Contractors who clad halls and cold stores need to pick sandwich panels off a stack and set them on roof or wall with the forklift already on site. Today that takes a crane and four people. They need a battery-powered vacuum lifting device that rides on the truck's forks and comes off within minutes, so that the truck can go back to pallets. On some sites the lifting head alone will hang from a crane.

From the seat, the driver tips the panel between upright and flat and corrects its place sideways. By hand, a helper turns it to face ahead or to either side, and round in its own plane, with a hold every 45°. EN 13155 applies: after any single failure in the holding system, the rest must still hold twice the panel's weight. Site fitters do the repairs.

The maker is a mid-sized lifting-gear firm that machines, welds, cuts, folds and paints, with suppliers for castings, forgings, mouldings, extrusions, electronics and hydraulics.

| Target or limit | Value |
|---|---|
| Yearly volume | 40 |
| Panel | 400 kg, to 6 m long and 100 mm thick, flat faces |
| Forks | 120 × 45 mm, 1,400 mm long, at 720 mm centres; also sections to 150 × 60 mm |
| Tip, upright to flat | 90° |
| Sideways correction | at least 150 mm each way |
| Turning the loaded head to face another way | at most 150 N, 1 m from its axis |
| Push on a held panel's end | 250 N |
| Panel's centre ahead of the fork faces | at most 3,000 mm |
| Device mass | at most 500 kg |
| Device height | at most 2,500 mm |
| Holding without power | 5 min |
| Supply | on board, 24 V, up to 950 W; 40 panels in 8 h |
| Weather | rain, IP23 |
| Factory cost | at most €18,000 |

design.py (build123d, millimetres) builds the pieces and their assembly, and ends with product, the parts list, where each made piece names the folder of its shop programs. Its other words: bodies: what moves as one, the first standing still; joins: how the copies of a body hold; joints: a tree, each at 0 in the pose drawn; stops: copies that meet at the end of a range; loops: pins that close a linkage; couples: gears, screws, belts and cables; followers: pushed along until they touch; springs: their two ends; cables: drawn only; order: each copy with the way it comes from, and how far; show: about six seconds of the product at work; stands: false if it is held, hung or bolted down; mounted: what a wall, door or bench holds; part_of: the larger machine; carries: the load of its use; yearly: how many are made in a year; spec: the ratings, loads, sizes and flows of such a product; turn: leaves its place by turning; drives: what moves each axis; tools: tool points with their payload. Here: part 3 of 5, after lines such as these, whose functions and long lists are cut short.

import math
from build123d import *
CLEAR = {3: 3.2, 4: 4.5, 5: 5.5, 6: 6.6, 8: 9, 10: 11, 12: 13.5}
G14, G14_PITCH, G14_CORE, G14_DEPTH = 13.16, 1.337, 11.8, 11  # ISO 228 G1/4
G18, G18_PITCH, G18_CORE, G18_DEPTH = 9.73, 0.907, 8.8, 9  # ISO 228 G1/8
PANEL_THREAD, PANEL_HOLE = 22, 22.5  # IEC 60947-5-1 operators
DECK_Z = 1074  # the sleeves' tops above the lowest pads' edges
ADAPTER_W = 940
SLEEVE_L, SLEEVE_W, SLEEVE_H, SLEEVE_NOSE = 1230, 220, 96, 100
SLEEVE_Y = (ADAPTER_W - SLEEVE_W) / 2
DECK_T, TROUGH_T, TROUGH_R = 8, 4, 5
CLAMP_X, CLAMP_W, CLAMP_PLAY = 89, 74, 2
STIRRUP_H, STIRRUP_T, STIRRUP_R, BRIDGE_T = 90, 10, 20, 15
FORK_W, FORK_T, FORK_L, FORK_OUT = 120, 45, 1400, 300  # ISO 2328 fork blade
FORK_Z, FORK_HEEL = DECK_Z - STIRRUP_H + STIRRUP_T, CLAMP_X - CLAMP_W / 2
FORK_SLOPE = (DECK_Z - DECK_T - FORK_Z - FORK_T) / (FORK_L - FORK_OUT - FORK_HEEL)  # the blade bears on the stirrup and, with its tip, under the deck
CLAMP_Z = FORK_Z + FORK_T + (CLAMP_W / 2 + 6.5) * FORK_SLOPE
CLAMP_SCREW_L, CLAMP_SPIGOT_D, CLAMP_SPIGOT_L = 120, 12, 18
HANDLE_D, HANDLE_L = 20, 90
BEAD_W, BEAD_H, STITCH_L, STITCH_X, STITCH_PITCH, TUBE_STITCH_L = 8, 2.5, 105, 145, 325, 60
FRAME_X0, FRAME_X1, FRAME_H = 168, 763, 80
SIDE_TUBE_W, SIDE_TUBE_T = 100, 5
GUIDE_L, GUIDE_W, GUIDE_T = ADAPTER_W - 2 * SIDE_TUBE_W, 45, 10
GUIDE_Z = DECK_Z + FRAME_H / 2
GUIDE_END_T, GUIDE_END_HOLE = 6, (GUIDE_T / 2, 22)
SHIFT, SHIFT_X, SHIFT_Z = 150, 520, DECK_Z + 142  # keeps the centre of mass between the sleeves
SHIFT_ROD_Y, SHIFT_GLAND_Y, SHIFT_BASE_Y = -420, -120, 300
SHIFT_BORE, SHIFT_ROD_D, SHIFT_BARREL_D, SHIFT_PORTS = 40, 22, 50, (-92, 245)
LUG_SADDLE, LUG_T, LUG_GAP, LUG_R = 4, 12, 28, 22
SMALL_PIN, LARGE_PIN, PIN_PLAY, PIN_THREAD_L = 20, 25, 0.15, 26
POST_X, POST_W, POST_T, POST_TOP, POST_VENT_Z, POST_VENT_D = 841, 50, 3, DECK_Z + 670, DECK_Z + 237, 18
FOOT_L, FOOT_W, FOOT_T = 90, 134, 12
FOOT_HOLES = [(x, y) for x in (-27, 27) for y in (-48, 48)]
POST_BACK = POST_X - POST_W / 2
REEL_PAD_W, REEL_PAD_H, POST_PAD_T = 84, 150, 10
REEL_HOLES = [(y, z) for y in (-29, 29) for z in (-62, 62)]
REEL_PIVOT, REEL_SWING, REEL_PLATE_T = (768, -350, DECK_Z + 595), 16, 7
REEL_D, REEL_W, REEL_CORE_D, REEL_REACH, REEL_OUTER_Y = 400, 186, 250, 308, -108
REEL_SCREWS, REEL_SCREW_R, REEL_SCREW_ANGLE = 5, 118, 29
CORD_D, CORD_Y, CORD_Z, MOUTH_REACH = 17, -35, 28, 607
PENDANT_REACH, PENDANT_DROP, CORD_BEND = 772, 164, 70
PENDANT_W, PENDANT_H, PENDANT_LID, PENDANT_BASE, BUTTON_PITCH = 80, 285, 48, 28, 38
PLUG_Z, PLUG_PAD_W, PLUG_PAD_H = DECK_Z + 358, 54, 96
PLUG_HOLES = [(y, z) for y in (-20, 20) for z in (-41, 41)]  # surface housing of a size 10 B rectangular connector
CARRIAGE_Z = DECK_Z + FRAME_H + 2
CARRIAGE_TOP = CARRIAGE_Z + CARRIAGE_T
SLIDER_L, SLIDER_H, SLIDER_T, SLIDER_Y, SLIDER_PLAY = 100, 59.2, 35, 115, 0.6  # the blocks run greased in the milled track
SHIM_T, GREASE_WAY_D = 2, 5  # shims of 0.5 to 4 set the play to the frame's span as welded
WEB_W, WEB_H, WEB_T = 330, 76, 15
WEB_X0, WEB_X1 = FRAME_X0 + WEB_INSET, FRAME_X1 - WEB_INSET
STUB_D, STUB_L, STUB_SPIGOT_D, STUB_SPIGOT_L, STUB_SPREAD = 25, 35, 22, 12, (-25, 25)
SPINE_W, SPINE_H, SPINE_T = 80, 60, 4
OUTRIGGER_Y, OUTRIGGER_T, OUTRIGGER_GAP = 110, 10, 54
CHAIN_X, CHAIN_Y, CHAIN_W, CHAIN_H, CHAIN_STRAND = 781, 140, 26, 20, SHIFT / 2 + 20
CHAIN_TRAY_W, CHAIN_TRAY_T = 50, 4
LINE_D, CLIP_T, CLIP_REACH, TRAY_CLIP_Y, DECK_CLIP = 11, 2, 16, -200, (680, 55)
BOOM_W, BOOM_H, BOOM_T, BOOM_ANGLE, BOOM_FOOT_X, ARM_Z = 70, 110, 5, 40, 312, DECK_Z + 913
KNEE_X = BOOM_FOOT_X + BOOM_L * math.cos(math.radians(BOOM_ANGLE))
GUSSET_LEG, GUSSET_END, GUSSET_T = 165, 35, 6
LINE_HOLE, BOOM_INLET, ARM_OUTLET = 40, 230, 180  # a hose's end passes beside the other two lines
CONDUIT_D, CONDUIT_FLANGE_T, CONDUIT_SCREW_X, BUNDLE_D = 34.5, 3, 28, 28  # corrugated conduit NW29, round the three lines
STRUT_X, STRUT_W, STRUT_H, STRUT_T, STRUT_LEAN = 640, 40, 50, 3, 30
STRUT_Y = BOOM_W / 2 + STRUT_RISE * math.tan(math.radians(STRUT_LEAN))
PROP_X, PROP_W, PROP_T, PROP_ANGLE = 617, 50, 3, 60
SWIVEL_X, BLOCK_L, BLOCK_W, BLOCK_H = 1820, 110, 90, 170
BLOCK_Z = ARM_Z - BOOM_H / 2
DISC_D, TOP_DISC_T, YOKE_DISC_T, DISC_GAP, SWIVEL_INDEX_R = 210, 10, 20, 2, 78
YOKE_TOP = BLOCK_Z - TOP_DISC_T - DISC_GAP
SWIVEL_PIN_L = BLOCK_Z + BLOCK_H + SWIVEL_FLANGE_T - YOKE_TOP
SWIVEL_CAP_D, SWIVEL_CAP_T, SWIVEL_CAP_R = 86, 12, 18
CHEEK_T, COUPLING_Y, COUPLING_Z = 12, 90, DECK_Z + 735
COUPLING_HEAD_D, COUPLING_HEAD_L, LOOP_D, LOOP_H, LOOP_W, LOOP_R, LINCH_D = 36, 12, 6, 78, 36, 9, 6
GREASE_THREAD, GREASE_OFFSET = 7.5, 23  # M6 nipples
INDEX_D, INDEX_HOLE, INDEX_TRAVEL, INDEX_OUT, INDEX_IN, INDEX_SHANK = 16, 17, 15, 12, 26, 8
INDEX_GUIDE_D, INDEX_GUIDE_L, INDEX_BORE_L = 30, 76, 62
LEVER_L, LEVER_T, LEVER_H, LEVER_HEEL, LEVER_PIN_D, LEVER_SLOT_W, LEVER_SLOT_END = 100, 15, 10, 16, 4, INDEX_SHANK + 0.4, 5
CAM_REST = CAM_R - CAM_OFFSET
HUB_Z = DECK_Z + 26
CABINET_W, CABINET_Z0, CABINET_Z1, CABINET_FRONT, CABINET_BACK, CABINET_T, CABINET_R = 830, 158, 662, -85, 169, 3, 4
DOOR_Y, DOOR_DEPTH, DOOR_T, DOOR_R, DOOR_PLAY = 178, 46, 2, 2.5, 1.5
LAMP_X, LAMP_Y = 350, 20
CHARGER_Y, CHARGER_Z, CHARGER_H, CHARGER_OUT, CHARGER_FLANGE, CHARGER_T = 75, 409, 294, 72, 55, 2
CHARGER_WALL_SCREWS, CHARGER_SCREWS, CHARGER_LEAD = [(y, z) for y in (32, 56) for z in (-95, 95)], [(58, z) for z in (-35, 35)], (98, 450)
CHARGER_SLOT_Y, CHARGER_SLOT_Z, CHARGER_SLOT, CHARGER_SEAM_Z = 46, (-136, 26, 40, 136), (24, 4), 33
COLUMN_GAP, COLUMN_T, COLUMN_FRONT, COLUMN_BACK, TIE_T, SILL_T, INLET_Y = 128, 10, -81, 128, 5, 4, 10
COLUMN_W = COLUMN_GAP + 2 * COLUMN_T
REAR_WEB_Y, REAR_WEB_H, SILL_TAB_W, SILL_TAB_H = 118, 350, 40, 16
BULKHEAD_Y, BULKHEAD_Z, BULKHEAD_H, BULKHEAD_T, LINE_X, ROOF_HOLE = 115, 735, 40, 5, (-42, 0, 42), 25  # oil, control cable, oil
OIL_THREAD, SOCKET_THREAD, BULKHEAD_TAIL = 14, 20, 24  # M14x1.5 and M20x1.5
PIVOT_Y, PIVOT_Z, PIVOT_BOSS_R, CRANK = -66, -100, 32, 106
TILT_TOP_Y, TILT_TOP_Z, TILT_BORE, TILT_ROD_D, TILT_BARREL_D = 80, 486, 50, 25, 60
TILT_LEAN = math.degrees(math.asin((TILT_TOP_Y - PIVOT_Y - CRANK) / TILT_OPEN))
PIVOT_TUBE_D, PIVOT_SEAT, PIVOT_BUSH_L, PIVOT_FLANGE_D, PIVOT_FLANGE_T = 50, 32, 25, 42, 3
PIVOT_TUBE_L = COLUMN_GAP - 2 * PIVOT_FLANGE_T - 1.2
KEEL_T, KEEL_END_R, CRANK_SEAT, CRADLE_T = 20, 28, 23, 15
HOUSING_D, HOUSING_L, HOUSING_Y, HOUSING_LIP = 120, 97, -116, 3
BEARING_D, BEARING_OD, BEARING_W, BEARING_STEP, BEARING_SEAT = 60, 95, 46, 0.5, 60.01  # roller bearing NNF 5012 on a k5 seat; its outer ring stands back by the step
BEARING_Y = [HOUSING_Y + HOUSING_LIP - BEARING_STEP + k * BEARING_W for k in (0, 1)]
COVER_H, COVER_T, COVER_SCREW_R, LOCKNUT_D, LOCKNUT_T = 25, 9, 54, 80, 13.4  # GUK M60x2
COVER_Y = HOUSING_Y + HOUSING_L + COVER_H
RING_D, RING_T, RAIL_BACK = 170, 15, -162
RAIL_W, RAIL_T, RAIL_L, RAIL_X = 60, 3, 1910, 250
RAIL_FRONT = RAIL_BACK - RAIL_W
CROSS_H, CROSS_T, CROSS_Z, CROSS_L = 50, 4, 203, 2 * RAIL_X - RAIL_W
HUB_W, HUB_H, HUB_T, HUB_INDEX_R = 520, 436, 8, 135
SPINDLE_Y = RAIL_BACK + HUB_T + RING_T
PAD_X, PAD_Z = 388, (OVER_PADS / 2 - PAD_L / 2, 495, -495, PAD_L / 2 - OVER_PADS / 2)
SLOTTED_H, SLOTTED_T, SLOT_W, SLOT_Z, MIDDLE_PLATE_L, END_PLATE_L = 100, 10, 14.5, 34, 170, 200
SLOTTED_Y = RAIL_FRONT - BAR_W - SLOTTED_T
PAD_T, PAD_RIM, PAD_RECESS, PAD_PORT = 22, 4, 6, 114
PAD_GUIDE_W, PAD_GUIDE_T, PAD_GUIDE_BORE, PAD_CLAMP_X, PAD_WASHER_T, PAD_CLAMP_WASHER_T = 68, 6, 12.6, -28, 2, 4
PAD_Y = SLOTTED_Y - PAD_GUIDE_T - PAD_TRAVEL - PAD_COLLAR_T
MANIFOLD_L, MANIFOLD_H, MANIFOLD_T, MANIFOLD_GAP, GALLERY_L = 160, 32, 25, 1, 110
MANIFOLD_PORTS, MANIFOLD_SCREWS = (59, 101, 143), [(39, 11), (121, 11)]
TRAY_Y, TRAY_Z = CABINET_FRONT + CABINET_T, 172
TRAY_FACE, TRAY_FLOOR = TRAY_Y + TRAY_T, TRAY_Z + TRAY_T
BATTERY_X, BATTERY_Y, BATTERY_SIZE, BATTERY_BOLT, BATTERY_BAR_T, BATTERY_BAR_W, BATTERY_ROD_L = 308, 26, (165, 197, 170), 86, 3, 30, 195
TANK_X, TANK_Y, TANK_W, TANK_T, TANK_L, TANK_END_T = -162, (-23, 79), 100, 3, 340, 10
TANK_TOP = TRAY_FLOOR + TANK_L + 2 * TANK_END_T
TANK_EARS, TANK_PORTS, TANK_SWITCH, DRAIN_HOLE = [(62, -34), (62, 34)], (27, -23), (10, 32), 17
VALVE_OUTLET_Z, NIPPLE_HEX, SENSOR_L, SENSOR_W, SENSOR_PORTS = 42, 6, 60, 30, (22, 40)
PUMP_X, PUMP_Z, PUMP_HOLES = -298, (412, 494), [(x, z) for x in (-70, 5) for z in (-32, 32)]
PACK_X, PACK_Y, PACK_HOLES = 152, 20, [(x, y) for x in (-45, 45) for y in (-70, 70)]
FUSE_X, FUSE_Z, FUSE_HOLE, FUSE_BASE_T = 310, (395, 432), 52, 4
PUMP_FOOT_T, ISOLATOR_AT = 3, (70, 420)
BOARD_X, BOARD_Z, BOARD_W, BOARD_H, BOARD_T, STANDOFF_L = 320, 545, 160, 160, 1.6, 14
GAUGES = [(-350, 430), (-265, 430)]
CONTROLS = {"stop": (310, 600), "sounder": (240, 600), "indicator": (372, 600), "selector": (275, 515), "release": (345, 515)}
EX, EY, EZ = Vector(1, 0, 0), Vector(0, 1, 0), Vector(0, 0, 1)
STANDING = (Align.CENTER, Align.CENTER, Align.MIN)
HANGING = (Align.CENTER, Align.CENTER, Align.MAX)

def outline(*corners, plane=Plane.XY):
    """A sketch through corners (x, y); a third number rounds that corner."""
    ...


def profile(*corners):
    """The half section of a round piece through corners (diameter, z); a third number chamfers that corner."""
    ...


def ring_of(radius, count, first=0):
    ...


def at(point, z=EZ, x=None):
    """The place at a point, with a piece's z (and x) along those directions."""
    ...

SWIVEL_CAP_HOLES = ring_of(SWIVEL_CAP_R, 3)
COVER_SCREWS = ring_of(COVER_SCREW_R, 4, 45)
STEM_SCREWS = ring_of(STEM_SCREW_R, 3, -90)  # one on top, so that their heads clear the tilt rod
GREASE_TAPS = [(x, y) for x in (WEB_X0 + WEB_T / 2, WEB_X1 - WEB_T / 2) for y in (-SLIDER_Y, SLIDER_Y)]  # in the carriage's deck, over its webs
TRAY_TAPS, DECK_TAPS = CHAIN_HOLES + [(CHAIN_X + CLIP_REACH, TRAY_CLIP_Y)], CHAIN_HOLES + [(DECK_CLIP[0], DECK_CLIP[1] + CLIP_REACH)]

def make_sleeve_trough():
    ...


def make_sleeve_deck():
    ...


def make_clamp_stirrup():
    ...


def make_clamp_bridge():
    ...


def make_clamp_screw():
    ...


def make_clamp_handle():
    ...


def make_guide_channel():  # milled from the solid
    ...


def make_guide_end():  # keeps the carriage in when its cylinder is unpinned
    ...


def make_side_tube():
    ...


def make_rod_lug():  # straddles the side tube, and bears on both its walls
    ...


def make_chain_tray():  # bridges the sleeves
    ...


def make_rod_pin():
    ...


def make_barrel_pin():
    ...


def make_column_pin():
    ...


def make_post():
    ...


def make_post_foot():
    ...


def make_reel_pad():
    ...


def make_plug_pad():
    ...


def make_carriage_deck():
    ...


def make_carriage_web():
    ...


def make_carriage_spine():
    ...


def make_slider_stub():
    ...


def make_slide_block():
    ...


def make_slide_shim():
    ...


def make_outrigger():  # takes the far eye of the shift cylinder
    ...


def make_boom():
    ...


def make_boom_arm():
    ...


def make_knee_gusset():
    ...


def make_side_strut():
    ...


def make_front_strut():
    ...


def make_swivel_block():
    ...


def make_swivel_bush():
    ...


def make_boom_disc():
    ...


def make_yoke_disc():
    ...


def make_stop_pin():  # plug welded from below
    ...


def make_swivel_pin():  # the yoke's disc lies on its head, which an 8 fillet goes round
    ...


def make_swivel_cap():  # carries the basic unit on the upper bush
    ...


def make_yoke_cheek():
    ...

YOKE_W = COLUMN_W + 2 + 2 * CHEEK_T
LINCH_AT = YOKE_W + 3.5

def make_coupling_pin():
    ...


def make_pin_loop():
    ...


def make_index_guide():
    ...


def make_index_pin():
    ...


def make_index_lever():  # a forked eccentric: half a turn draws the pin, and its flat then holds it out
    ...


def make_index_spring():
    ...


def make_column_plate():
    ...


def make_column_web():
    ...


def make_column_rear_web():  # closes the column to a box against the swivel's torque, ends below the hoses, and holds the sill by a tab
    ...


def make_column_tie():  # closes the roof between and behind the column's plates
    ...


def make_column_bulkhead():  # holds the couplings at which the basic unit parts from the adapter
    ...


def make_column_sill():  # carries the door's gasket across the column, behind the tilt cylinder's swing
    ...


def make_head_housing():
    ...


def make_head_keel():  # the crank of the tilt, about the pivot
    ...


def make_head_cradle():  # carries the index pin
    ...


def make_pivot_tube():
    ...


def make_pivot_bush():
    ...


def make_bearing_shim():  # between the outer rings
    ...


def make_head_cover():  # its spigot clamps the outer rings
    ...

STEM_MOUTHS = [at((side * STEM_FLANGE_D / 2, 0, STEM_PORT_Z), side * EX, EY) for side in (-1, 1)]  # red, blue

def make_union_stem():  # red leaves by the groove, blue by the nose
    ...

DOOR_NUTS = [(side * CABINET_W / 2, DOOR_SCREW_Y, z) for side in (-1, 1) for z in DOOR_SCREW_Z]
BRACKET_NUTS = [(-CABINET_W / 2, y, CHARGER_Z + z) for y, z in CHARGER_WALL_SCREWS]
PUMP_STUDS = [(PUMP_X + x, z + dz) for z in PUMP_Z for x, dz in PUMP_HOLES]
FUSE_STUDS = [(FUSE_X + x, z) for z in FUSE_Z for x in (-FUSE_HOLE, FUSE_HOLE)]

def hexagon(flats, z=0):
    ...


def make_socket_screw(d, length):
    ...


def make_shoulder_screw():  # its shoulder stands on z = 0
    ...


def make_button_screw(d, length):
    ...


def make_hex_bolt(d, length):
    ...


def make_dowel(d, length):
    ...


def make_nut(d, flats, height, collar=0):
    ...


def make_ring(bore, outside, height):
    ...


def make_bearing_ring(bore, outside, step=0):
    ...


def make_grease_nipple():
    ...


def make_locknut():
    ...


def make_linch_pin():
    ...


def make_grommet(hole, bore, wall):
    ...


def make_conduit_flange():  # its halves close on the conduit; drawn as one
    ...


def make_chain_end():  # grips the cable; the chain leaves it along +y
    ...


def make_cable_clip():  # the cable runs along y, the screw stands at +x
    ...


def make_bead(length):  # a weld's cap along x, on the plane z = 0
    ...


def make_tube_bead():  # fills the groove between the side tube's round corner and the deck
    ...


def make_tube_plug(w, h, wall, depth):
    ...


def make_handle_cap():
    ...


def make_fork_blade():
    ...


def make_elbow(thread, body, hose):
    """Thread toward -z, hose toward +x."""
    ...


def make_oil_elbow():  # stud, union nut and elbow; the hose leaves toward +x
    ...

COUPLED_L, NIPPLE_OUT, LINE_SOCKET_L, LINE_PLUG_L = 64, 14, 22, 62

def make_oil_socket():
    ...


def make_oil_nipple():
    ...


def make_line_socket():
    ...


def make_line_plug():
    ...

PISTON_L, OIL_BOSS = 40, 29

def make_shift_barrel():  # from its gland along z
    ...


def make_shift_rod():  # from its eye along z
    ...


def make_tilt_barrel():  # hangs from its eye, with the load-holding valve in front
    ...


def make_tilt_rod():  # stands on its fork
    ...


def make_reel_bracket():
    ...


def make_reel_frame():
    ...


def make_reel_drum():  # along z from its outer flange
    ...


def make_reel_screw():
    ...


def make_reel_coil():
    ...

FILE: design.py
def make_cable_stop():  # rubber ball, clamp and anti-kink sleeve; along z from the roller mouth, x down
    reach = PENDANT_REACH - MOUTH_REACH
    with BuildPart() as part:
        with Locations((0, 0, 14)):
            Sphere(47)
        split(bisect_by=Plane.XY, keep=Keep.TOP)
        split(bisect_by=Plane.XY.offset(36), keep=Keep.BOTTOM)
        revolve(profile((0, 30), (52, 30), (46, 84), (38, 84), (38, 96, 3), (0, 96)), Axis.Z)
        with Locations(at((-4, -22, 101), EX)):
            Torus(11, 2.5)
        with Locations(at((-8, 10, 90), (-0.2, 0.5, 1))):  # the clamp's wing screw
            Cylinder(13, 22, align=STANDING)
            with Locations((0, 0, 22)):
                Hole(8, 12)
        with BuildLine(Plane.XZ) as path:
            FilletPolyline((0, 0), (0, reach), (CORD_BEND + 1, reach), radius=CORD_BEND)
        for d, mode in ((CORD_D + 2, Mode.ADD), (CORD_D, Mode.SUBTRACT)):
            with BuildSketch():
                Circle(d / 2)
            sweep(path=path.line, mode=mode)
    return part.part


# Pendant: hangs from z = 0 and faces -x

PENDANT_GLAND = 24
BUTTON_Z = [-PENDANT_GLAND - 52 - k * BUTTON_PITCH for k in range(6)]
PENDANT_FACE = -(PENDANT_LID + PENDANT_BASE) / 2


def pendant_half(x, depth):
    with BuildPart() as part:
        with BuildSketch(Plane.YZ.offset(x)):
            with Locations((0, -PENDANT_GLAND)):
                RectangleRounded(PENDANT_W, PENDANT_H, 4, align=(Align.CENTER, Align.MAX))
        extrude(amount=depth)
    return part.part


def make_pendant_lid():
    with BuildPart() as part:
        add(pendant_half(PENDANT_FACE, PENDANT_LID))
        with Locations(*[at((PENDANT_FACE, y, z), EX) for y in (-30, 30) for z in (-PENDANT_GLAND - 9, 9 - PENDANT_GLAND - PENDANT_H)]):
            Hole(4, 12)
    return part.part


def make_pendant_base():
    return pendant_half(PENDANT_FACE + PENDANT_LID, PENDANT_BASE)


def make_pendant_legend():
    with BuildPart() as part:
        Box(1, PENDANT_W - 6, PENDANT_H - 38, align=(Align.MAX, Align.CENTER, Align.CENTER))
    return part.part


def make_pendant_gland():
    with BuildPart() as part:
        revolve(profile((0, -PENDANT_GLAND), (32, -PENDANT_GLAND), (32, 0, 4), (0, 0)), Axis.Z)
        extrude(hexagon(33, -PENDANT_GLAND), 7)
    return part.part


def make_pendant_button():
    with BuildPart() as part:
        revolve(profile((0, 0), (33, 0), (33, 14, 2.5), (24, 14, 1), (24, 9), (0, 10)), Axis.Z)
    return part.part


def make_selector_knob():
    with BuildPart() as part:
        revolve(profile((0, 0), (23, 0), (23, 6, 1), (0, 6)), Axis.Z)
        extrude(outline((-11, 5), (11, 5), (9, 20, 3), (-9, 20, 3), plane=Plane.XZ), 3.5, both=True)
    return part.part


# Rectangular plug on the post: z points away from the pad, x up

PLUG_BASE_L, PLUG_SEAL_L, PLUG_HOOD_L, PLUG_W, PLUG_H, PLUG_GLAND_L = 54, 22, 78, 44, 72, 40


def make_plug_base():
    with BuildPart() as part:
        Box(PLUG_PAD_H - 2, PLUG_PAD_W - 2, 5, align=STANDING)
        with BuildSketch():
            RectangleRounded(PLUG_H, PLUG_W, 4)
        extrude(amount=PLUG_BASE_L)
        with Locations(*[(z, y) for y, z in PLUG_HOLES]):
            Hole(CLEAR[5] / 2)
    return part.part


def make_plug_lever():
    with BuildPart() as part:
        with BuildSketch():
            RectangleRounded(PLUG_H + 14, PLUG_W + 6, 4)
        extrude(amount=PLUG_SEAL_L)
        fillet(part.edges().group_by(Axis.Z)[-1], 2)
        with Locations(*[at((0, y, PLUG_SEAL_L / 2), EX) for y in (-14, 14)]):  # the latch's rivets
            Cylinder(4, PLUG_H + 22)
    return part.part


def make_plug_hood():
    with BuildPart() as part:
        extrude(outline((-PLUG_H / 2, 0), (PLUG_H / 2, 0), (PLUG_H / 2 - 6, PLUG_HOOD_L, 6), (10 - PLUG_H / 2, PLUG_HOOD_L, 6), plane=Plane.XZ), PLUG_W / 2, both=True)
    return part.part


def make_plug_gland():
    with BuildPart() as part:
        revolve(profile((0, 0), (21, 0), (21, 16), (26, 16, 1), (26, PLUG_GLAND_L, 5), (0, PLUG_GLAND_L)), Axis.Z)
        extrude(hexagon(26), 8)
    return part.part


# Units in and on the cabinet

POLES = [(-55, 75), (55, 75)]


def make_battery():
    with BuildPart() as part:
        Box(*BATTERY_SIZE, align=STANDING)
        fillet(part.edges().filter_by(Axis.Z) + part.edges().group_by(Axis.Z)[-1], 5)
        with Locations(*[(x, y, BATTERY_SIZE[2]) for x, y in POLES]):
            Cylinder(8, 12, align=STANDING)
    return part.part


PUMP_HEAD_X, PUMP_TOP, PUMP_END, PUMP_AXIS = 44, 104, -75, 36


def make_pump_motor():
    with BuildPart() as part:
        with Locations((-32, 0)):
            Box(95, 78, PUMP_FOOT_T, align=STANDING)
            Box(60, 24, 14, align=STANDING)
        with Locations(*PUMP_HOLES):
            Hole(CLEAR[4] / 2)
        with Locations(at((PUMP_END, 0, PUMP_AXIS), EX)):
            Cylinder(27, 93, align=STANDING)
        with Locations((PUMP_END + 12, 0, PUMP_AXIS)):
            Box(16, 20, 36, align=STANDING)  # terminals
    return part.part


def make_pump_head():
    with BuildPart() as part:
        with Locations((PUMP_HEAD_X, 0, 6)):
            Box(52, 56, 60, align=STANDING)
        with BuildSketch(Plane.XY.offset(66)):
            with Locations((PUMP_HEAD_X, 0)):
                RectangleRounded(70, 70, 10)
        extrude(amount=22)
        with Locations((PUMP_HEAD_X, 0, 88)):
            Cylinder(4.5, PUMP_TOP - 88, align=STANDING)
            with GridLocations(54, 54, 2, 2):
                Cylinder(3.5, 3, align=STANDING)
        with Locations((PUMP_HEAD_X - 20, 0, 88)):
            Cylinder(6, 12, align=STANDING)  # silencer
    return part.part


def make_check_valve():  # hose toward +x
    with BuildPart() as part:
        Cylinder(G14 / 2, 8, align=HANGING)
        extrude(hexagon(17), 8)
        revolve(profile((0, 8), (18, 8), (18, 72, 2), (0, 72)), Axis.Z)
        with Locations(at((0, 0, 62), EX)):
            Cylinder(4.5, 22, align=STANDING)
            Cylinder(3, 22, align=STANDING, mode=Mode.SUBTRACT)
        with Locations((0, 0, -8)):
            Cylinder(3.5, 75, align=STANDING, mode=Mode.SUBTRACT)
    return part.part


def make_valve_body():  # outlet toward +x
    with BuildPart() as part:
        Cylinder(G14 / 2, 8, align=HANGING)
        Box(30, 30, 58, align=STANDING)
        with Locations(at((15, 0, VALVE_OUTLET_Z), EX)):
            Hole(G14 / 2, 10)
            Hole(3.4, 18)
        Hole(3.5, VALVE_OUTLET_Z + 5)
    return part.part


def make_valve_coil():
    with BuildPart() as part:
        Box(30, 30, 36, align=STANDING)
        fillet(part.edges().filter_by(Axis.Z), 5)
        with Locations((0, 0, 36)):
            Cylinder(6, 6, align=STANDING)
        with Locations((0, -15, 22)):
            Box(22, 16, 22, align=(Align.CENTER, Align.MAX, Align.CENTER))
    return part.part


def make_vacuum_switch():
    with BuildPart() as part:
        Cylinder(G18 / 2, 6, align=HANGING)
        extrude(hexagon(14), 7)
        revolve(profile((0, 7), (26, 7, 2), (26, 32), (0, 32)), Axis.Z)
        with Locations((0, 0, 32)):
            Box(18, 44, 18, align=STANDING)
    return part.part


FILTER_L = 58


def make_filter_body():  # thread toward -z, bowl toward +x
    with BuildPart() as part:
        Cylinder(G14 / 2, 8, align=HANGING)
        Box(26, 28, 38, align=STANDING)
        Cylinder(5, FILTER_L, align=STANDING)
        Hole(3.5)
    return part.part


def make_filter_bowl():
    with BuildPart() as part:
        revolve(profile((0, 26), (27, 26, 5), (27, 0), (22, 0), (22, 23, 3), (0, 23)), Axis.Z)
    return part.part


PACK_TANK_H, PACK_BLOCK_H, PACK_MOTOR_Y, PACK_TOWER_Y, PACK_TOWER_H = 140, 45, -48, 40, 94
PACK_TOP = PACK_TANK_H + PACK_BLOCK_H
PACK_PORTS, PACK_COILS = (-36, -12, 12, 36), [(x, PACK_TOP + z) for x in (-24, 24) for z in (24, 70)]
CONTACTOR = (60, -10, 300)


def make_pack_tank():
    with BuildPart() as part:
        Box(120, 180, PACK_TANK_H, align=STANDING)
        fillet(part.edges().filter_by(Axis.Z), 10)
        with Locations((0, 0, 14)):
            Box(116, 172, PACK_TANK_H - 16, align=STANDING, mode=Mode.SUBTRACT)
        with Locations(*PACK_HOLES):
            Hole(3, 11)
        with Locations(at((30, 90, 115), EY)):
            Cylinder(14, 14, align=STANDING)  # filler
    return part.part


def make_pack_block():  # gear pump, relief valve and two 4/3 valves with pilot-operated checks
    with BuildPart() as part:
        Box(110, 176, PACK_BLOCK_H, align=STANDING)
        with Locations((0, PACK_TOWER_Y, PACK_BLOCK_H)):
            Box(100, 50, PACK_TOWER_H, align=STANDING)
        with Locations(*[(x, PACK_TOWER_Y, PACK_BLOCK_H + PACK_TOWER_H) for x in PACK_PORTS]):
            Cylinder(7, 18, align=STANDING)
        with Locations(at((-25, 88, 22), EY)):
            Cylinder(10, 22, align=STANDING)
    return part.part


def make_pack_motor():
    x, y, z = CONTACTOR
    with BuildPart() as part:
        revolve(profile((0, 0), (84, 0), (84, 155, 5), (0, 155)), Axis.Z)
        with Locations(at((x, y - PACK_MOTOR_Y, z - PACK_TOP), EY, EX)):
            Cylinder(20, 50, align=HANGING)
            with Locations((0, -10), (0, 10)):
                Cylinder(4, 12, align=STANDING)
        with Locations(at((0, 40, 135), EY)):
            Cylinder(4, 14, align=STANDING)
    return part.part


def make_pack_coil():
    with BuildPart() as part:
        revolve(profile((0, 0), (36, 0), (36, 36, 2), (16, 36), (16, 42), (0, 42)), Axis.Z)
    return part.part


def make_fuse_holder():
    with BuildPart() as part:
        Box(2 * FUSE_HOLE + 16, 30, FUSE_BASE_T, align=STANDING)
        Box(80, 30, 26, align=STANDING)
        with Locations((-25, 0), (25, 0)):
            Cylinder(4, 38, align=STANDING)
        with Locations((-FUSE_HOLE, 0), (FUSE_HOLE, 0)):
            Hole(CLEAR[4] / 2)
    return part.part


CHARGER_W, CHARGER_THICK = 66, (26, 18)
CHARGER_SPIGOT = (CHARGER_W - 6, CHARGER_H - 10, 3)


def make_charger_body():
    with BuildPart() as part:
        Box(CHARGER_W, CHARGER_H - 4, CHARGER_THICK[0], align=(Align.MAX, Align.CENTER, Align.MIN))
        with Locations(*[(CHARGER_OUT - 2 - out - CHARGER_W, z) for out, z in CHARGER_SCREWS]):
            Hole(2, 9)
        with Locations((-CHARGER_W / 2, 0, CHARGER_THICK[0])):
            Box(*CHARGER_SPIGOT, align=HANGING, mode=Mode.SUBTRACT)
        with Locations(at((-CHARGER_W / 2, CHARGER_H / 2 - 2, 11), EY)):  # mains inlet in its underside
            Hole(8, 20)
    return part.part


def make_charger_cover():
    with BuildPart() as part:
        Box(CHARGER_W, CHARGER_H - 4, CHARGER_THICK[1], align=(Align.MAX, Align.CENTER, Align.MIN))
        fillet(part.edges().group_by(Axis.Z)[-1], 3)
        with Locations((-CHARGER_W / 2, 0)):
            Box(*CHARGER_SPIGOT, align=HANGING)
        with Locations((-CHARGER_W, -CHARGER_SEAM_Z, 0)):  # seam
            Box(2, 2, CHARGER_THICK[1], align=STANDING, mode=Mode.SUBTRACT)
        with Locations((0, -CHARGER_SEAM_Z, CHARGER_THICK[1])):
            Box(2 * CHARGER_W, 2, 2, mode=Mode.SUBTRACT)
    return part.part


STEM_BEHIND = 26


def panel_part(*head, neck=PANEL_THREAD, tail=18):
    """A part for one hole, with the (diameter, z) corners of its head."""
    with BuildPart() as part:
        revolve(profile((0, -STEM_BEHIND), (tail, -STEM_BEHIND), (tail, -14), (neck, -14), (neck, 0), *head), Axis.Z)
    return part.part


LAMP_BASE_H, GAUGE_H = 32, 26
LAMP_SPIGOT_D, LAMP_SPIGOT_L = 56, 10


def make_lamp_base():
    return panel_part((68, 0), (68, LAMP_BASE_H, 2), (LAMP_SPIGOT_D, LAMP_BASE_H), (LAMP_SPIGOT_D, LAMP_BASE_H - LAMP_SPIGOT_L), (0, LAMP_BASE_H - LAMP_SPIGOT_L))


def make_lamp_dome():
    with BuildPart() as part:
        Cylinder(32, 46, align=STANDING)
        fillet(part.edges().group_by(Axis.Z)[-1], 22)
        Cylinder(LAMP_SPIGOT_D / 2, LAMP_SPIGOT_L, align=HANGING)
    return part.part


def make_gauge():
    return panel_part((63, 0), (68, GAUGE_H - 5), (68, GAUGE_H + 2, 1), (60, GAUGE_H + 2), (60, GAUGE_H), (0, GAUGE_H), neck=G14, tail=6)


def make_gauge_dial():
    with BuildPart() as part:
        Cylinder(29.9, 1, align=STANDING)
        with Locations((0, 0, 1)):
            with PolarLocations(24, 11, -45, 270, endpoint=True):
                Box(7, 1.2, 0.8, mode=Mode.SUBTRACT)
            Box(26, 2, 0.8, align=(Align.MIN, Align.CENTER, Align.MIN), rotation=(0, 0, 50))
    return part.part


def make_stop_button():
    return panel_part((30, 0), (30, 10), (22, 10), (22, 18), (40, 18), (40, 30, 4), (0, 30))


def make_push_button():
    return panel_part((30, 0), (30, 10, 1.5), (23, 10), (23, 13, 1), (0, 13))


def make_rotary_switch(d):
    with BuildPart() as part:
        add(panel_part((d, 0), (d, 10, 1.5), (0, 10)))
        extrude(outline((3 - d / 2, 9), (d / 2 - 3, 9), (d / 2 - 5, 26, 3), (5 - d / 2, 26, 3), plane=Plane.XZ), 4, both=True)
    return part.part


def make_sounder():
    with BuildPart() as part:
        add(panel_part((43, 0), (43, 22, 2), (0, 22)))
        with Locations((0, 0, 22)):
            with PolarLocations(11, 6):
                Hole(2.5, 4)
    return part.part


def make_charge_indicator():
    return panel_part((40, 0), (40, 8, 1.5), (32, 8), (32, 6), (0, 6))


# Places

SIDE, FRONT = Plane.YZ.location, Plane.XZ.location  # a plate's z along +x, along -y
UNIT = Pos(SWIVEL_X, 0, HUB_Z)
REEL = Pos(*REEL_PIVOT) * Rot(0, 0, REEL_SWING)
DRUM = REEL * at((-REEL_REACH, REEL_OUTER_Y, 0), EY, EX)
PENDANT = REEL * Pos(-PENDANT_REACH, CORD_Y, -PENDANT_DROP)
PLUG = at((POST_BACK - POST_PAD_T, -SLEEVE_Y, PLUG_Z), -EX, EZ)
BOOM = Pos(BOOM_FOOT_X, 0, CARRIAGE_TOP) * Rot(0, -BOOM_ANGLE, 0)
SLEEVES = (-SLEEVE_Y, SLEEVE_Y)
HANDLE_Z = CLAMP_Z + CLAMP_SCREW_L + HANDLE_D / 2
GUIDES = [at((FRAME_X0, 0, GUIDE_Z), EX, EY), at((FRAME_X1, 0, GUIDE_Z), -EX, EY)]
SLIDERS = [at((x, y, GUIDE_Z), way, EY) for x, way in ((WEB_X0, -EX), (WEB_X1, EX)) for y in (-SLIDER_Y, SLIDER_Y)]
STUBS = [place * Pos(x, 0, 0) for place in SLIDERS for x in STUB_SPREAD]
STRUTS = [Pos(STRUT_X, 0, CARRIAGE_TOP) * Rot(0, 0, turn) * Pos(-STRUT_Y, 0, 0) * Rot(0, STRUT_LEAN - 90, 0) for turn in (90, -90)]
INDEXES = [at((SWIVEL_X, SWIVEL_INDEX_R, BLOCK_Z - TOP_DISC_T), EZ, -EX), UNIT * at((HUB_INDEX_R, RAIL_BACK + HUB_T + DISC_GAP, 0), EY, EZ)]
LEVERS = [place * Pos(0, 0, INDEX_GUIDE_L + CAM_REST) * FRONT for place in INDEXES]
SLEEVE_SIDES = [at((0, y + side * SLEEVE_W / 2, DECK_Z - DECK_T), side * EY, EX) for y in SLEEVES for side in (-1, 1)]
CHAIN_ENDS = [Pos(CHAIN_X, CHAIN_Y, z) for z in (DECK_Z, CARRIAGE_TOP)]
CLIPS = [Pos(CHAIN_X, TRAY_CLIP_Y, DECK_Z), Pos(*DECK_CLIP, CARRIAGE_TOP) * Rot(0, 0, 90)]
BULKHEADS = [UNIT * at((x, BULKHEAD_Y, BULKHEAD_Z), EY, EX) for x in LINE_X]
HOSE_HALVES = [place * at((0, 0, COUPLED_L), -EZ) for place in BULKHEADS[::2]]  # one socket and one nipple, so that the hoses can't be crossed
COUPLING_PINS = [at((SWIVEL_X + YOKE_W / 2, y, COUPLING_Z), EX, EZ) for y in (-COUPLING_Y, COUPLING_Y)]
TILT_TOP, PIVOT, CRANK_PIN = UNIT * Pos(0, TILT_TOP_Y, TILT_TOP_Z), UNIT * Pos(0, PIVOT_Y, PIVOT_Z), UNIT * Pos(0, PIVOT_Y + CRANK, PIVOT_Z - CRANK)
ROD_GRIP, BARREL_GRIP = LUG_GAP + 2 * LUG_T, OUTRIGGER_GAP + 2 * OUTRIGGER_T
PINS = [(centre * at((-grip / 2, 0, 0), -EX), grip) for centre, grip in (
    (Pos(SHIFT_X, SHIFT_ROD_Y, SHIFT_Z), ROD_GRIP), (CRANK_PIN, ROD_GRIP), (Pos(SHIFT_X, SHIFT_BASE_Y, SHIFT_Z), BARREL_GRIP), (TILT_TOP, COLUMN_W), (PIVOT, COLUMN_W))]
PIN_ENDS = [place * at((0, 0, -grip), -EZ) for place, grip in PINS]
COVER, STEM = UNIT * at((0, HOUSING_Y + HOUSING_L, 0), EY, EX), UNIT * at((0, COVER_Y, 0), EY, EX)
SPINDLE, UNION = UNIT * at((0, SPINDLE_Y, 0), EY, EX), UNIT * Pos(0, RAIL_BACK, 0) * FRONT
STEM_ELBOWS = [STEM * mouth * Rot(0, 0, turn) for mouth, turn in zip(STEM_MOUTHS, (-10, 10))]
ENDS = [UNIT, UNIT * Rot(0, 180, 0)]  # the traverse's upper and lower half
MANIFOLDS = [end * at((side * MANIFOLD_GAP, RAIL_FRONT - MANIFOLD_T / 2, CROSS_Z), -side * EY, side * EX) for end, sides in zip(ENDS, ((-1, 1), (1, -1))) for side in sides]  # red, blue, red, blue
MANIFOLD_ELBOWS = [place * at((MANIFOLD_L, 0, 0), EX, -EY) for place in MANIFOLDS]
COUPLINGS = [[place * at((x, MANIFOLD_H / 2, 0), EY) for x in MANIFOLD_PORTS] for place in MANIFOLDS]
HOSE_PLUGS = [row[k] * Pos(0, 0, 27) for row in COUPLINGS for k in (0, 2)]
PADS = [UNIT * Pos(x, PAD_Y, z) * Rot(0, 180 * (z < 0), 0) * FRONT for z in PAD_Z for x in (-PAD_X, PAD_X)]
PAD_ELBOWS = [UNIT * at((x, PAD_Y, z - math.copysign(PAD_PORT, z)), EY, (-x, 0, 0)) for z in PAD_Z for x in (-PAD_X, PAD_X)]
PAD_GUIDES = [UNIT * at((x, SLOTTED_Y, z), -EY, (x, 0, 0)) for z in PAD_Z for x in (-PAD_X, PAD_X)]
PAD_STEMS = [place * at((0, z, SLOTTED_Y - PAD_Y), -EZ) for place in PAD_GUIDES for z in (-SLOT_Z, SLOT_Z)]
PAD_CLAMPS = [place * at((PAD_CLAMP_X, z, -SLOTTED_T), -EZ) for place in PAD_GUIDES for z in (-SLOT_Z, SLOT_Z)]
ARM_BOLTS = [UNIT * at((x, RAIL_BACK, z), EY) for z in PAD_Z for x in (-RAIL_X, RAIL_X)]
BATTERIES = [UNIT * Pos(x, BATTERY_Y, TRAY_FLOOR) for x in (-BATTERY_X, BATTERY_X)]
BATTERY_RODS = [place * Pos(x, 0, 0) for place in BATTERIES for x in (-BATTERY_BOLT, BATTERY_BOLT)]
TANKS = [UNIT * Pos(TANK_X, y, TRAY_FLOOR) for y in TANK_Y]
CHECK_VALVES = [UNIT * Pos(TANK_X + TANK_PORTS[0], y, TANK_TOP) * Rot(0, 0, 90) for y in TANK_Y]
VALVES = [UNIT * Pos(TANK_X + TANK_PORTS[1], y, TANK_TOP) * Rot(0, 0, 180) for y in TANK_Y]
VALVE_COILS = [place * Pos(0, 0, 58) * Rot(0, 0, turn) for place, turn in zip(VALVES, (0, 180))]
SENSORS = [place * Pos(15 + NIPPLE_HEX, 0, VALVE_OUTLET_Z) for place in VALVES]
SWITCHES = [place * Pos(SENSOR_PORTS[0], 0, SENSOR_W / 2) for place in SENSORS]
TANK_SWITCHES = [place * Pos(*TANK_SWITCH, TANK_TOP - TRAY_FLOOR) * Rot(0, 0, 90) for place in TANKS]
GAUGE_ELBOWS = [place * at((SENSOR_PORTS[1], 0, -SENSOR_W / 2), -EZ, -EY) for place in SENSORS]
FILTERS = [place * at((SENSOR_L, 0, 0), EX, -EZ) for place in SENSORS]
PUMPS = [UNIT * at((PUMP_X, TRAY_FACE, z), EY, EX) for z in PUMP_Z]
PACK = UNIT * Pos(PACK_X, PACK_Y, TRAY_FLOOR)
BOARD = UNIT * at((BOARD_X, TRAY_Y + STANDOFF_L, BOARD_Z), EY, -EX)
LAMPS = [UNIT * Pos(x, LAMP_Y, CABINET_Z1) for x in (-LAMP_X, LAMP_X)]
ON_DOOR = {name: UNIT * at((x, DOOR_Y, z), EY, -EX) for name, (x, z) in CONTROLS.items()}
CHARGER = UNIT * at((-CABINET_W / 2 - 4, CHARGER_Y, CHARGER_Z), EY, EX)
DOOR_PLACES, BRACKET_PLACES = [[UNIT * at(point, (point[0], 0, 0)) for point in points] for points in (DOOR_NUTS, BRACKET_NUTS)]
ISOLATOR = UNIT * at((CABINET_W / 2, *ISOLATOR_AT), EX, EZ)
FUSES = [UNIT * at((FUSE_X, TRAY_FACE, z), EY, EX) for z in FUSE_Z]
STUDS = [UNIT * at((x, TRAY_Y, z), EY) for x, z in PUMP_STUDS + FUSE_STUDS]
GAUGE_PLACES = [UNIT * at((x, DOOR_Y, z), EY, -EX) for x, z in GAUGES]  # blue, red
GREASE_POINTS = [at((SWIVEL_X + BLOCK_L / 2, 0, BLOCK_Z + BLOCK_H / 2), EX), PIVOT * at((GREASE_OFFSET, 0, -PIVOT_TUBE_D / 2), -EZ), *[at((x, y, CARRIAGE_TOP)) for x, y in GREASE_TAPS]]
INLET, OUTLET = BOOM * at((BOOM_INLET, BOOM_W / 2, 0), EY), at((KNEE_X + ARM_OUTLET, 0, BLOCK_Z), -EZ, EX)
OIL_ELBOWS = [at((SHIFT_X, y, SHIFT_Z + OIL_BOSS), EZ, way) for y, way in zip(SHIFT_PORTS, ((1, 1, 0), -EY))]


def placed(shape, places):
    return [place * shape for place in places]


def stepped(places, z):
    """The same places, each moved along its own z."""
    return [place * Pos(0, 0, z) for place in places]


def flipped(places, z):
    """The same places, moved along their z and turned over."""
    return [place * Pos(0, 0, z) * Rot(180, 0, 0) for place in places]

if __name__ == "__main__":
    m4_button, m6_button, m5_screw, fuse_holder = make_button_screw(4, 8), make_button_screw(6, 12), make_socket_screw(5, 14), make_fuse_holder()
    index_guide, index_pin, index_spring, vacuum_switch = make_index_guide(), make_index_pin(), make_index_spring(), make_vacuum_switch()
    hose_elbow, small_elbow, lamp_base, lamp_dome = make_elbow(G14, 18, 12), make_elbow(G18, 14, 10), make_lamp_base(), make_lamp_dome()
    assembly = Compound(children=[
        *placed(make_sleeve_trough(), [Pos(0, y, DECK_Z - SLEEVE_H) for y in SLEEVES]),  # Sleeve trough
        *placed(make_sleeve_deck(), [Pos(0, y, DECK_Z - DECK_T) for y in SLEEVES]),  # Sleeve deck
        *placed(make_clamp_stirrup(), [Pos(CLAMP_X, y, DECK_Z - STIRRUP_H) for y in SLEEVES]),  # Clamp stirrup
        *placed(make_clamp_bridge(), [Pos(CLAMP_X, y, DECK_Z) for y in SLEEVES]),  # Clamp bridge
        *placed(make_clamp_screw(), [Pos(CLAMP_X, y, CLAMP_Z) for y in SLEEVES]),  # Clamp screw
        *placed(make_clamp_handle(), [Pos(CLAMP_X, y, HANDLE_Z) for y in SLEEVES]),  # Clamp handle
        *placed(make_handle_cap(), [at((CLAMP_X + side * HANDLE_L / 2, y, HANDLE_Z), side * EX) for y in SLEEVES for side in (-1, 1)]),  # Handle cap
        *placed(make_fork_blade(), [Pos(FORK_HEEL, y, FORK_Z) * Rot(0, -math.degrees(FORK_SLOPE), 0) * Pos(-FORK_OUT - FORK_HEEL, 0, 0) for y in SLEEVES]),  # Fork blade
        *placed(make_bead(STITCH_L), [side * Pos(STITCH_X + k * STITCH_PITCH + STITCH_L / 2, 0) for side in SLEEVE_SIDES for k in range(4)]),  # Sleeve bead
        *placed(make_bead(FORK_HEEL - 2 * CLAMP_PLAY), [side * Pos(FORK_HEEL / 2 - CLAMP_PLAY, 0) for side in SLEEVE_SIDES]),  # Mouth bead
        *placed(make_bead(CLAMP_W - 4), [Pos(CLAMP_X, 0, DECK_T) * side for side in SLEEVE_SIDES]),  # Bridge bead
        *placed(make_guide_channel(), GUIDES),  # Guide channel
        *placed(make_guide_end(), [guide * Pos(GUIDE_L / 2, 0, 0) * SIDE for guide in GUIDES]),  # Guide end
        *placed(make_socket_screw(5, 16), [guide * at((GUIDE_L / 2 + GUIDE_END_T, side * GUIDE_END_HOLE[1], GUIDE_END_HOLE[0]), EX) for guide in GUIDES for side in (-1, 1)]),  # Guide end screw
        Pos(FRAME_X0, SHIFT_ROD_Y, GUIDE_Z) * make_side_tube(),  # Side tube-1
        *placed(make_tube_bead(), [Pos(x, -ADAPTER_W / 2, DECK_Z) for x in (FRAME_X0 + TUBE_STITCH_L / 2, (FRAME_X0 + FRAME_X1) / 2, FRAME_X1 - TUBE_STITCH_L / 2)]),  # Tube bead
        *placed(make_tube_plug(SIDE_TUBE_W, FRAME_H, SIDE_TUBE_T, 16), [at((x, SHIFT_ROD_Y, GUIDE_Z), way, EY) for x, way in ((FRAME_X0, -EX), (FRAME_X1, EX))]),  # Side tube plug
        *placed(make_rod_lug(), [Pos(SHIFT_X + x, SHIFT_ROD_Y, SHIFT_Z) * SIDE for x in (-LUG_GAP / 2 - LUG_T, LUG_GAP / 2)]),  # Rod lug
        at((SHIFT_X, SHIFT_GLAND_Y, SHIFT_Z), EY, EX) * make_shift_barrel(),  # Shift barrel-1
        at((SHIFT_X, SHIFT_ROD_Y, SHIFT_Z), EY, EX) * make_shift_rod(),  # Shift rod-1
        *placed(make_oil_elbow(), OIL_ELBOWS),  # Oil elbow
        *placed(make_rod_pin(), [PINS[0][0], PINS[1][0]]),  # Rod pin
        PINS[2][0] * make_barrel_pin(),  # Barrel pin-1
        *placed(make_column_pin(), [PINS[3][0], PINS[4][0]]),  # Column pin
        *placed(make_ring(17, 30, 3), PIN_ENDS),  # Pin washer
        *placed(make_nut(16, 24, 14.8, 4.8), stepped(PIN_ENDS, 3)),  # Pin nut
        Pos(0, 0, DECK_Z - CHAIN_TRAY_T) * make_chain_tray(),  # Chain tray-1
        *placed(make_chain_end(), CHAIN_ENDS),  # Chain end
        *placed(make_cable_clip(), CLIPS),  # Cable clip
        *placed(m4_button, [Pos(x, y, z + CLIP_T) for z, taps in ((DECK_Z, TRAY_TAPS), (CARRIAGE_TOP, DECK_TAPS)) for x, y in taps]),  # Chain screw

        Pos(POST_X, -SLEEVE_Y, DECK_Z) * make_post_foot(),  # Post foot-1
        at((POST_X, -SLEEVE_Y, DECK_Z + FOOT_T), -EX, EZ) * make_post(),  # Post-1
        Pos(POST_X, -SLEEVE_Y, POST_TOP) * make_tube_plug(POST_W, POST_W, POST_T, 12),  # Post cap-1
        Pos(POST_BACK - POST_PAD_T, *REEL_PIVOT[1:]) * SIDE * make_reel_pad(),  # Reel pad-1
        Pos(POST_BACK - POST_PAD_T, -SLEEVE_Y, PLUG_Z) * SIDE * make_plug_pad(),  # Plug pad-1
        *placed(make_hex_bolt(8, 20), [Pos(POST_X + x, y - SLEEVE_Y, DECK_Z + FOOT_T) for x, y in FOOT_HOLES]),  # Post bolt
        Pos(*REEL_PIVOT) * make_reel_bracket(),  # Reel bracket-1
        REEL * make_reel_frame(),  # Reel frame-1
        DRUM * make_reel_drum(),  # Reel drum-1
        DRUM * make_reel_coil(),  # Reel coil-1
        *placed(make_reel_screw(), [DRUM * at((x, y, 0), -EZ) for x, y in ring_of(REEL_SCREW_R, REEL_SCREWS, REEL_SCREW_ANGLE)]),  # Reel screw
        *placed(make_reel_screw(), [REEL * at((18 - MOUTH_REACH, REEL_OUTER_Y, z), -EY) for z in (-10, 64)]),  # Roller screw
        REEL * at((-MOUTH_REACH, CORD_Y, CORD_Z), -EX, -EZ) * make_cable_stop(),  # Cable stop-1
        *placed(make_socket_screw(8, 16), [at((POST_BACK - POST_PAD_T - REEL_PLATE_T, REEL_PIVOT[1] + y, REEL_PIVOT[2] + z), -EX) for y, z in REEL_HOLES]),  # Reel bolt
        PENDANT * make_pendant_lid(),  # Pendant lid-1
        PENDANT * make_pendant_base(),  # Pendant base-1
        PENDANT * make_pendant_gland(),  # Pendant gland-1
        PENDANT * Pos(PENDANT_FACE, 0, -PENDANT_GLAND - PENDANT_H / 2) * make_pendant_legend(),  # Pendant legend-1
        *placed(make_pendant_button(), [PENDANT * at((PENDANT_FACE - 1, 0, z), -EX) for z in BUTTON_Z]),  # Pendant button
        PENDANT * at((PENDANT_FACE - 11, 0, BUTTON_Z[0]), -EX, EZ) * make_selector_knob(),  # Pendant selector-1
        PLUG * make_plug_base(),  # Plug base-1
        PLUG * Pos(0, 0, PLUG_BASE_L) * make_plug_lever(),  # Plug lever-1
        PLUG * Pos(0, 0, PLUG_BASE_L + PLUG_SEAL_L) * make_plug_hood(),  # Plug hood-1
        *placed(make_plug_gland(), [PLUG * Pos(0, 0, PLUG_BASE_L + PLUG_SEAL_L + PLUG_HOOD_L), PLUG * at((-PLUG_H / 2, 0, 32), -EX)]),  # Plug gland
        *placed(m5_screw, [PLUG * Pos(z, y, 5) for y, z in PLUG_HOLES]),  # Plug screw

        Pos(0, 0, CARRIAGE_Z) * make_carriage_deck(),  # Carriage deck-1
        *placed(make_carriage_web(), [Pos(x, 0, GUIDE_Z) * Rot(0, 0, turn) * SIDE for x, turn in ((WEB_X0, 0), (WEB_X1, 180))]),  # Carriage web
        Pos(WEB_X0 + WEB_T, 0, CARRIAGE_Z - SPINE_H / 2) * make_carriage_spine(),  # Carriage spine-1
        *placed(make_slider_stub(), STUBS),  # Slider stub
        *placed(make_slide_shim(), SLIDERS),  # Slide shim
        *placed(make_slide_block(), stepped(SLIDERS, SHIM_T)),  # Slide block
        *placed(make_outrigger(), [Pos(SHIFT_X + x, SHIFT_BASE_Y, SHIFT_Z) * SIDE for x in (-OUTRIGGER_GAP / 2 - OUTRIGGER_T, OUTRIGGER_GAP / 2)]),  # Outrigger
        BOOM * make_boom(),  # Boom-1
        Pos(KNEE_X, 0, ARM_Z) * make_boom_arm(),  # Boom arm-1
        *placed(make_knee_gusset(), [Pos(KNEE_X, y, ARM_Z) * FRONT for y in (-BOOM_W / 2, BOOM_W / 2 + GUSSET_T)]),  # Knee gusset
        *placed(make_side_strut(), STRUTS),  # Side strut
        Pos(PROP_X, 0, CARRIAGE_TOP) * Rot(0, -PROP_ANGLE, 0) * make_front_strut(),  # Front strut-1
        INLET * make_grommet(LINE_HOLE, BUNDLE_D, BOOM_T),  # Line grommet-1
        OUTLET * make_conduit_flange(),  # Conduit flange-1
        *placed(m4_button, [OUTLET * Pos(x, 0, CONDUIT_FLANGE_T) for x in (-CONDUIT_SCREW_X, CONDUIT_SCREW_X)]),  # Conduit screw
        Pos(SWIVEL_X, 0, BLOCK_Z) * make_swivel_block(),  # Swivel block-1
        Pos(SWIVEL_X, 0, BLOCK_Z - TOP_DISC_T) * make_boom_disc(),  # Boom disc-1
        *placed(make_swivel_bush(), [at((SWIVEL_X, 0, BLOCK_Z), -EZ), Pos(SWIVEL_X, 0, BLOCK_Z + BLOCK_H)]),  # Swivel bush
        *placed(make_grease_nipple(), GREASE_POINTS),  # Grease nipple
        *placed(index_guide, INDEXES),  # Index guide
        *placed(index_pin, INDEXES),  # Index pin
        *placed(index_spring, stepped(INDEXES, INDEX_IN)),  # Index spring
        *placed(make_index_lever(), LEVERS),  # Index lever
        *placed(make_dowel(LEVER_PIN_D, LEVER_T + 1), stepped(LEVERS, -(LEVER_T + 1) / 2)),  # Lever pin

        Pos(SWIVEL_X, 0, YOKE_TOP - YOKE_DISC_T) * make_yoke_disc(),  # Yoke disc-1
        Pos(SWIVEL_X - SWIVEL_INDEX_R, 0, YOKE_TOP + TOP_DISC_T) * make_stop_pin(),  # Stop pin-1
        Pos(SWIVEL_X, 0, YOKE_TOP) * make_swivel_pin(),  # Swivel pin-1
        Pos(SWIVEL_X, 0, YOKE_TOP + SWIVEL_PIN_L) * make_swivel_cap(),  # Swivel cap-1
        *placed(make_socket_screw(10, 30), [Pos(SWIVEL_X + x, y, YOKE_TOP + SWIVEL_PIN_L + SWIVEL_CAP_T) for x, y in SWIVEL_CAP_HOLES]),  # Swivel cap screw
        *placed(make_yoke_cheek(), [Pos(SWIVEL_X + x, 0, COUPLING_Z) * SIDE for x in (-YOKE_W / 2, YOKE_W / 2 - CHEEK_T)]),  # Yoke cheek
        *placed(make_coupling_pin(), COUPLING_PINS),  # Coupling pin
        *placed(make_pin_loop(), [place * at((0, 0, COUPLING_HEAD_L / 2), -EY, EZ) for place in COUPLING_PINS]),  # Pin loop
        *placed(make_linch_pin(), [place * at((0, 0, -LINCH_AT), EX, -EZ) for place in COUPLING_PINS]),  # Linch pin
        *placed(make_column_plate(), [UNIT * Pos(x, 0, 0) * SIDE for x in (-COLUMN_W / 2, COLUMN_GAP / 2)]),  # Column plate
        UNIT * Pos(0, COLUMN_FRONT + 6 + TIE_T, CABINET_Z1 - TIE_T) * FRONT * make_column_web(),  # Column web-1
        UNIT * Pos(0, REAR_WEB_Y + TIE_T, CABINET_Z0 + SILL_T) * FRONT * make_column_rear_web(),  # Column rear web-1
        UNIT * Pos(0, 0, CABINET_Z1 - TIE_T) * make_column_tie(),  # Column tie-1
        UNIT * Pos(0, 0, CABINET_Z0) * make_column_sill(),  # Column sill-1
        *placed(make_grommet(ROOF_HOLE, LINE_D, TIE_T), [UNIT * Pos(x, INLET_Y, CABINET_Z1) for x in LINE_X]),  # Roof grommet
        UNIT * Pos(0, BULKHEAD_Y, BULKHEAD_Z) * FRONT * make_column_bulkhead(),  # Column bulkhead-1
        *placed(make_oil_socket(), [BULKHEADS[0], HOSE_HALVES[1]]),  # Oil coupling
        *placed(make_oil_nipple(), [HOSE_HALVES[0], BULKHEADS[2]]),  # Oil nipple
        *placed(make_nut(OIL_THREAD, 21, 7), flipped(BULKHEADS[::2], -BULKHEAD_T)),  # Bulkhead nut
        *placed(make_nut(OIL_THREAD, 17, 16), flipped([*BULKHEADS[::2], *HOSE_HALVES], 10 - BULKHEAD_TAIL)),  # Hose nut
        BULKHEADS[1] * make_line_socket(),  # Line socket-1
        BULKHEADS[1] * Pos(0, 0, LINE_SOCKET_L) * make_line_plug(),  # Line plug-1
        *placed(make_nut(SOCKET_THREAD, 24, 4), flipped(BULKHEADS[1:2], -BULKHEAD_T)),  # Socket nut
        TILT_TOP * Rot(-TILT_LEAN, 0, 0) * make_tilt_barrel(),  # Tilt barrel-1
        CRANK_PIN * Rot(-TILT_LEAN, 0, 0) * make_tilt_rod(),  # Tilt rod-1

        UNIT * at((0, HOUSING_Y, 0), EY, EX) * make_head_housing(),  # Head housing-1
        PIVOT * Pos(-KEEL_T / 2, 0, 0) * SIDE * make_head_keel(),  # Head keel-1
        UNIT * Pos(0, HOUSING_Y + CRADLE_T, 0) * FRONT * make_head_cradle(),  # Head cradle-1
        PIVOT * Pos(-PIVOT_TUBE_L / 2, 0, 0) * SIDE * make_pivot_tube(),  # Pivot tube-1
        *placed(make_pivot_bush(), [PIVOT * at((side * PIVOT_TUBE_L / 2, 0, 0), side * EX) for side in (-1, 1)]),  # Pivot bush
        CRANK_PIN * Pos(-KEEL_T / 2, 0, 0) * SIDE * make_ring(SMALL_PIN, CRANK_SEAT, KEEL_T),  # Crank bush-1
        *placed(make_bearing_ring(77.6, BEARING_OD, BEARING_STEP), [UNIT * at((0, y, 0), EY) for y in BEARING_Y]),  # Bearing outer ring
        *placed(make_bearing_ring(BEARING_D, 77.5), [UNIT * at((0, y, 0), EY) for y in BEARING_Y]),  # Bearing inner ring
        UNIT * at((0, BEARING_Y[1] - BEARING_STEP, 0), EY) * make_bearing_shim(),  # Bearing shim-1
        UNIT * at((0, BEARING_Y[1] + BEARING_W, 0), EY) * make_locknut(),  # Locknut-1
        COVER * make_head_cover(),  # Head cover-1
        *placed(make_socket_screw(6, 35), [COVER * Pos(x, y, COVER_H) for x, y in COVER_SCREWS]),  # Cover screw
        STEM * make_union_stem(),  # Union stem-1
        *placed(make_shoulder_screw(), [STEM * Pos(x, y) for x, y in STEM_SCREWS]),  # Stem screw
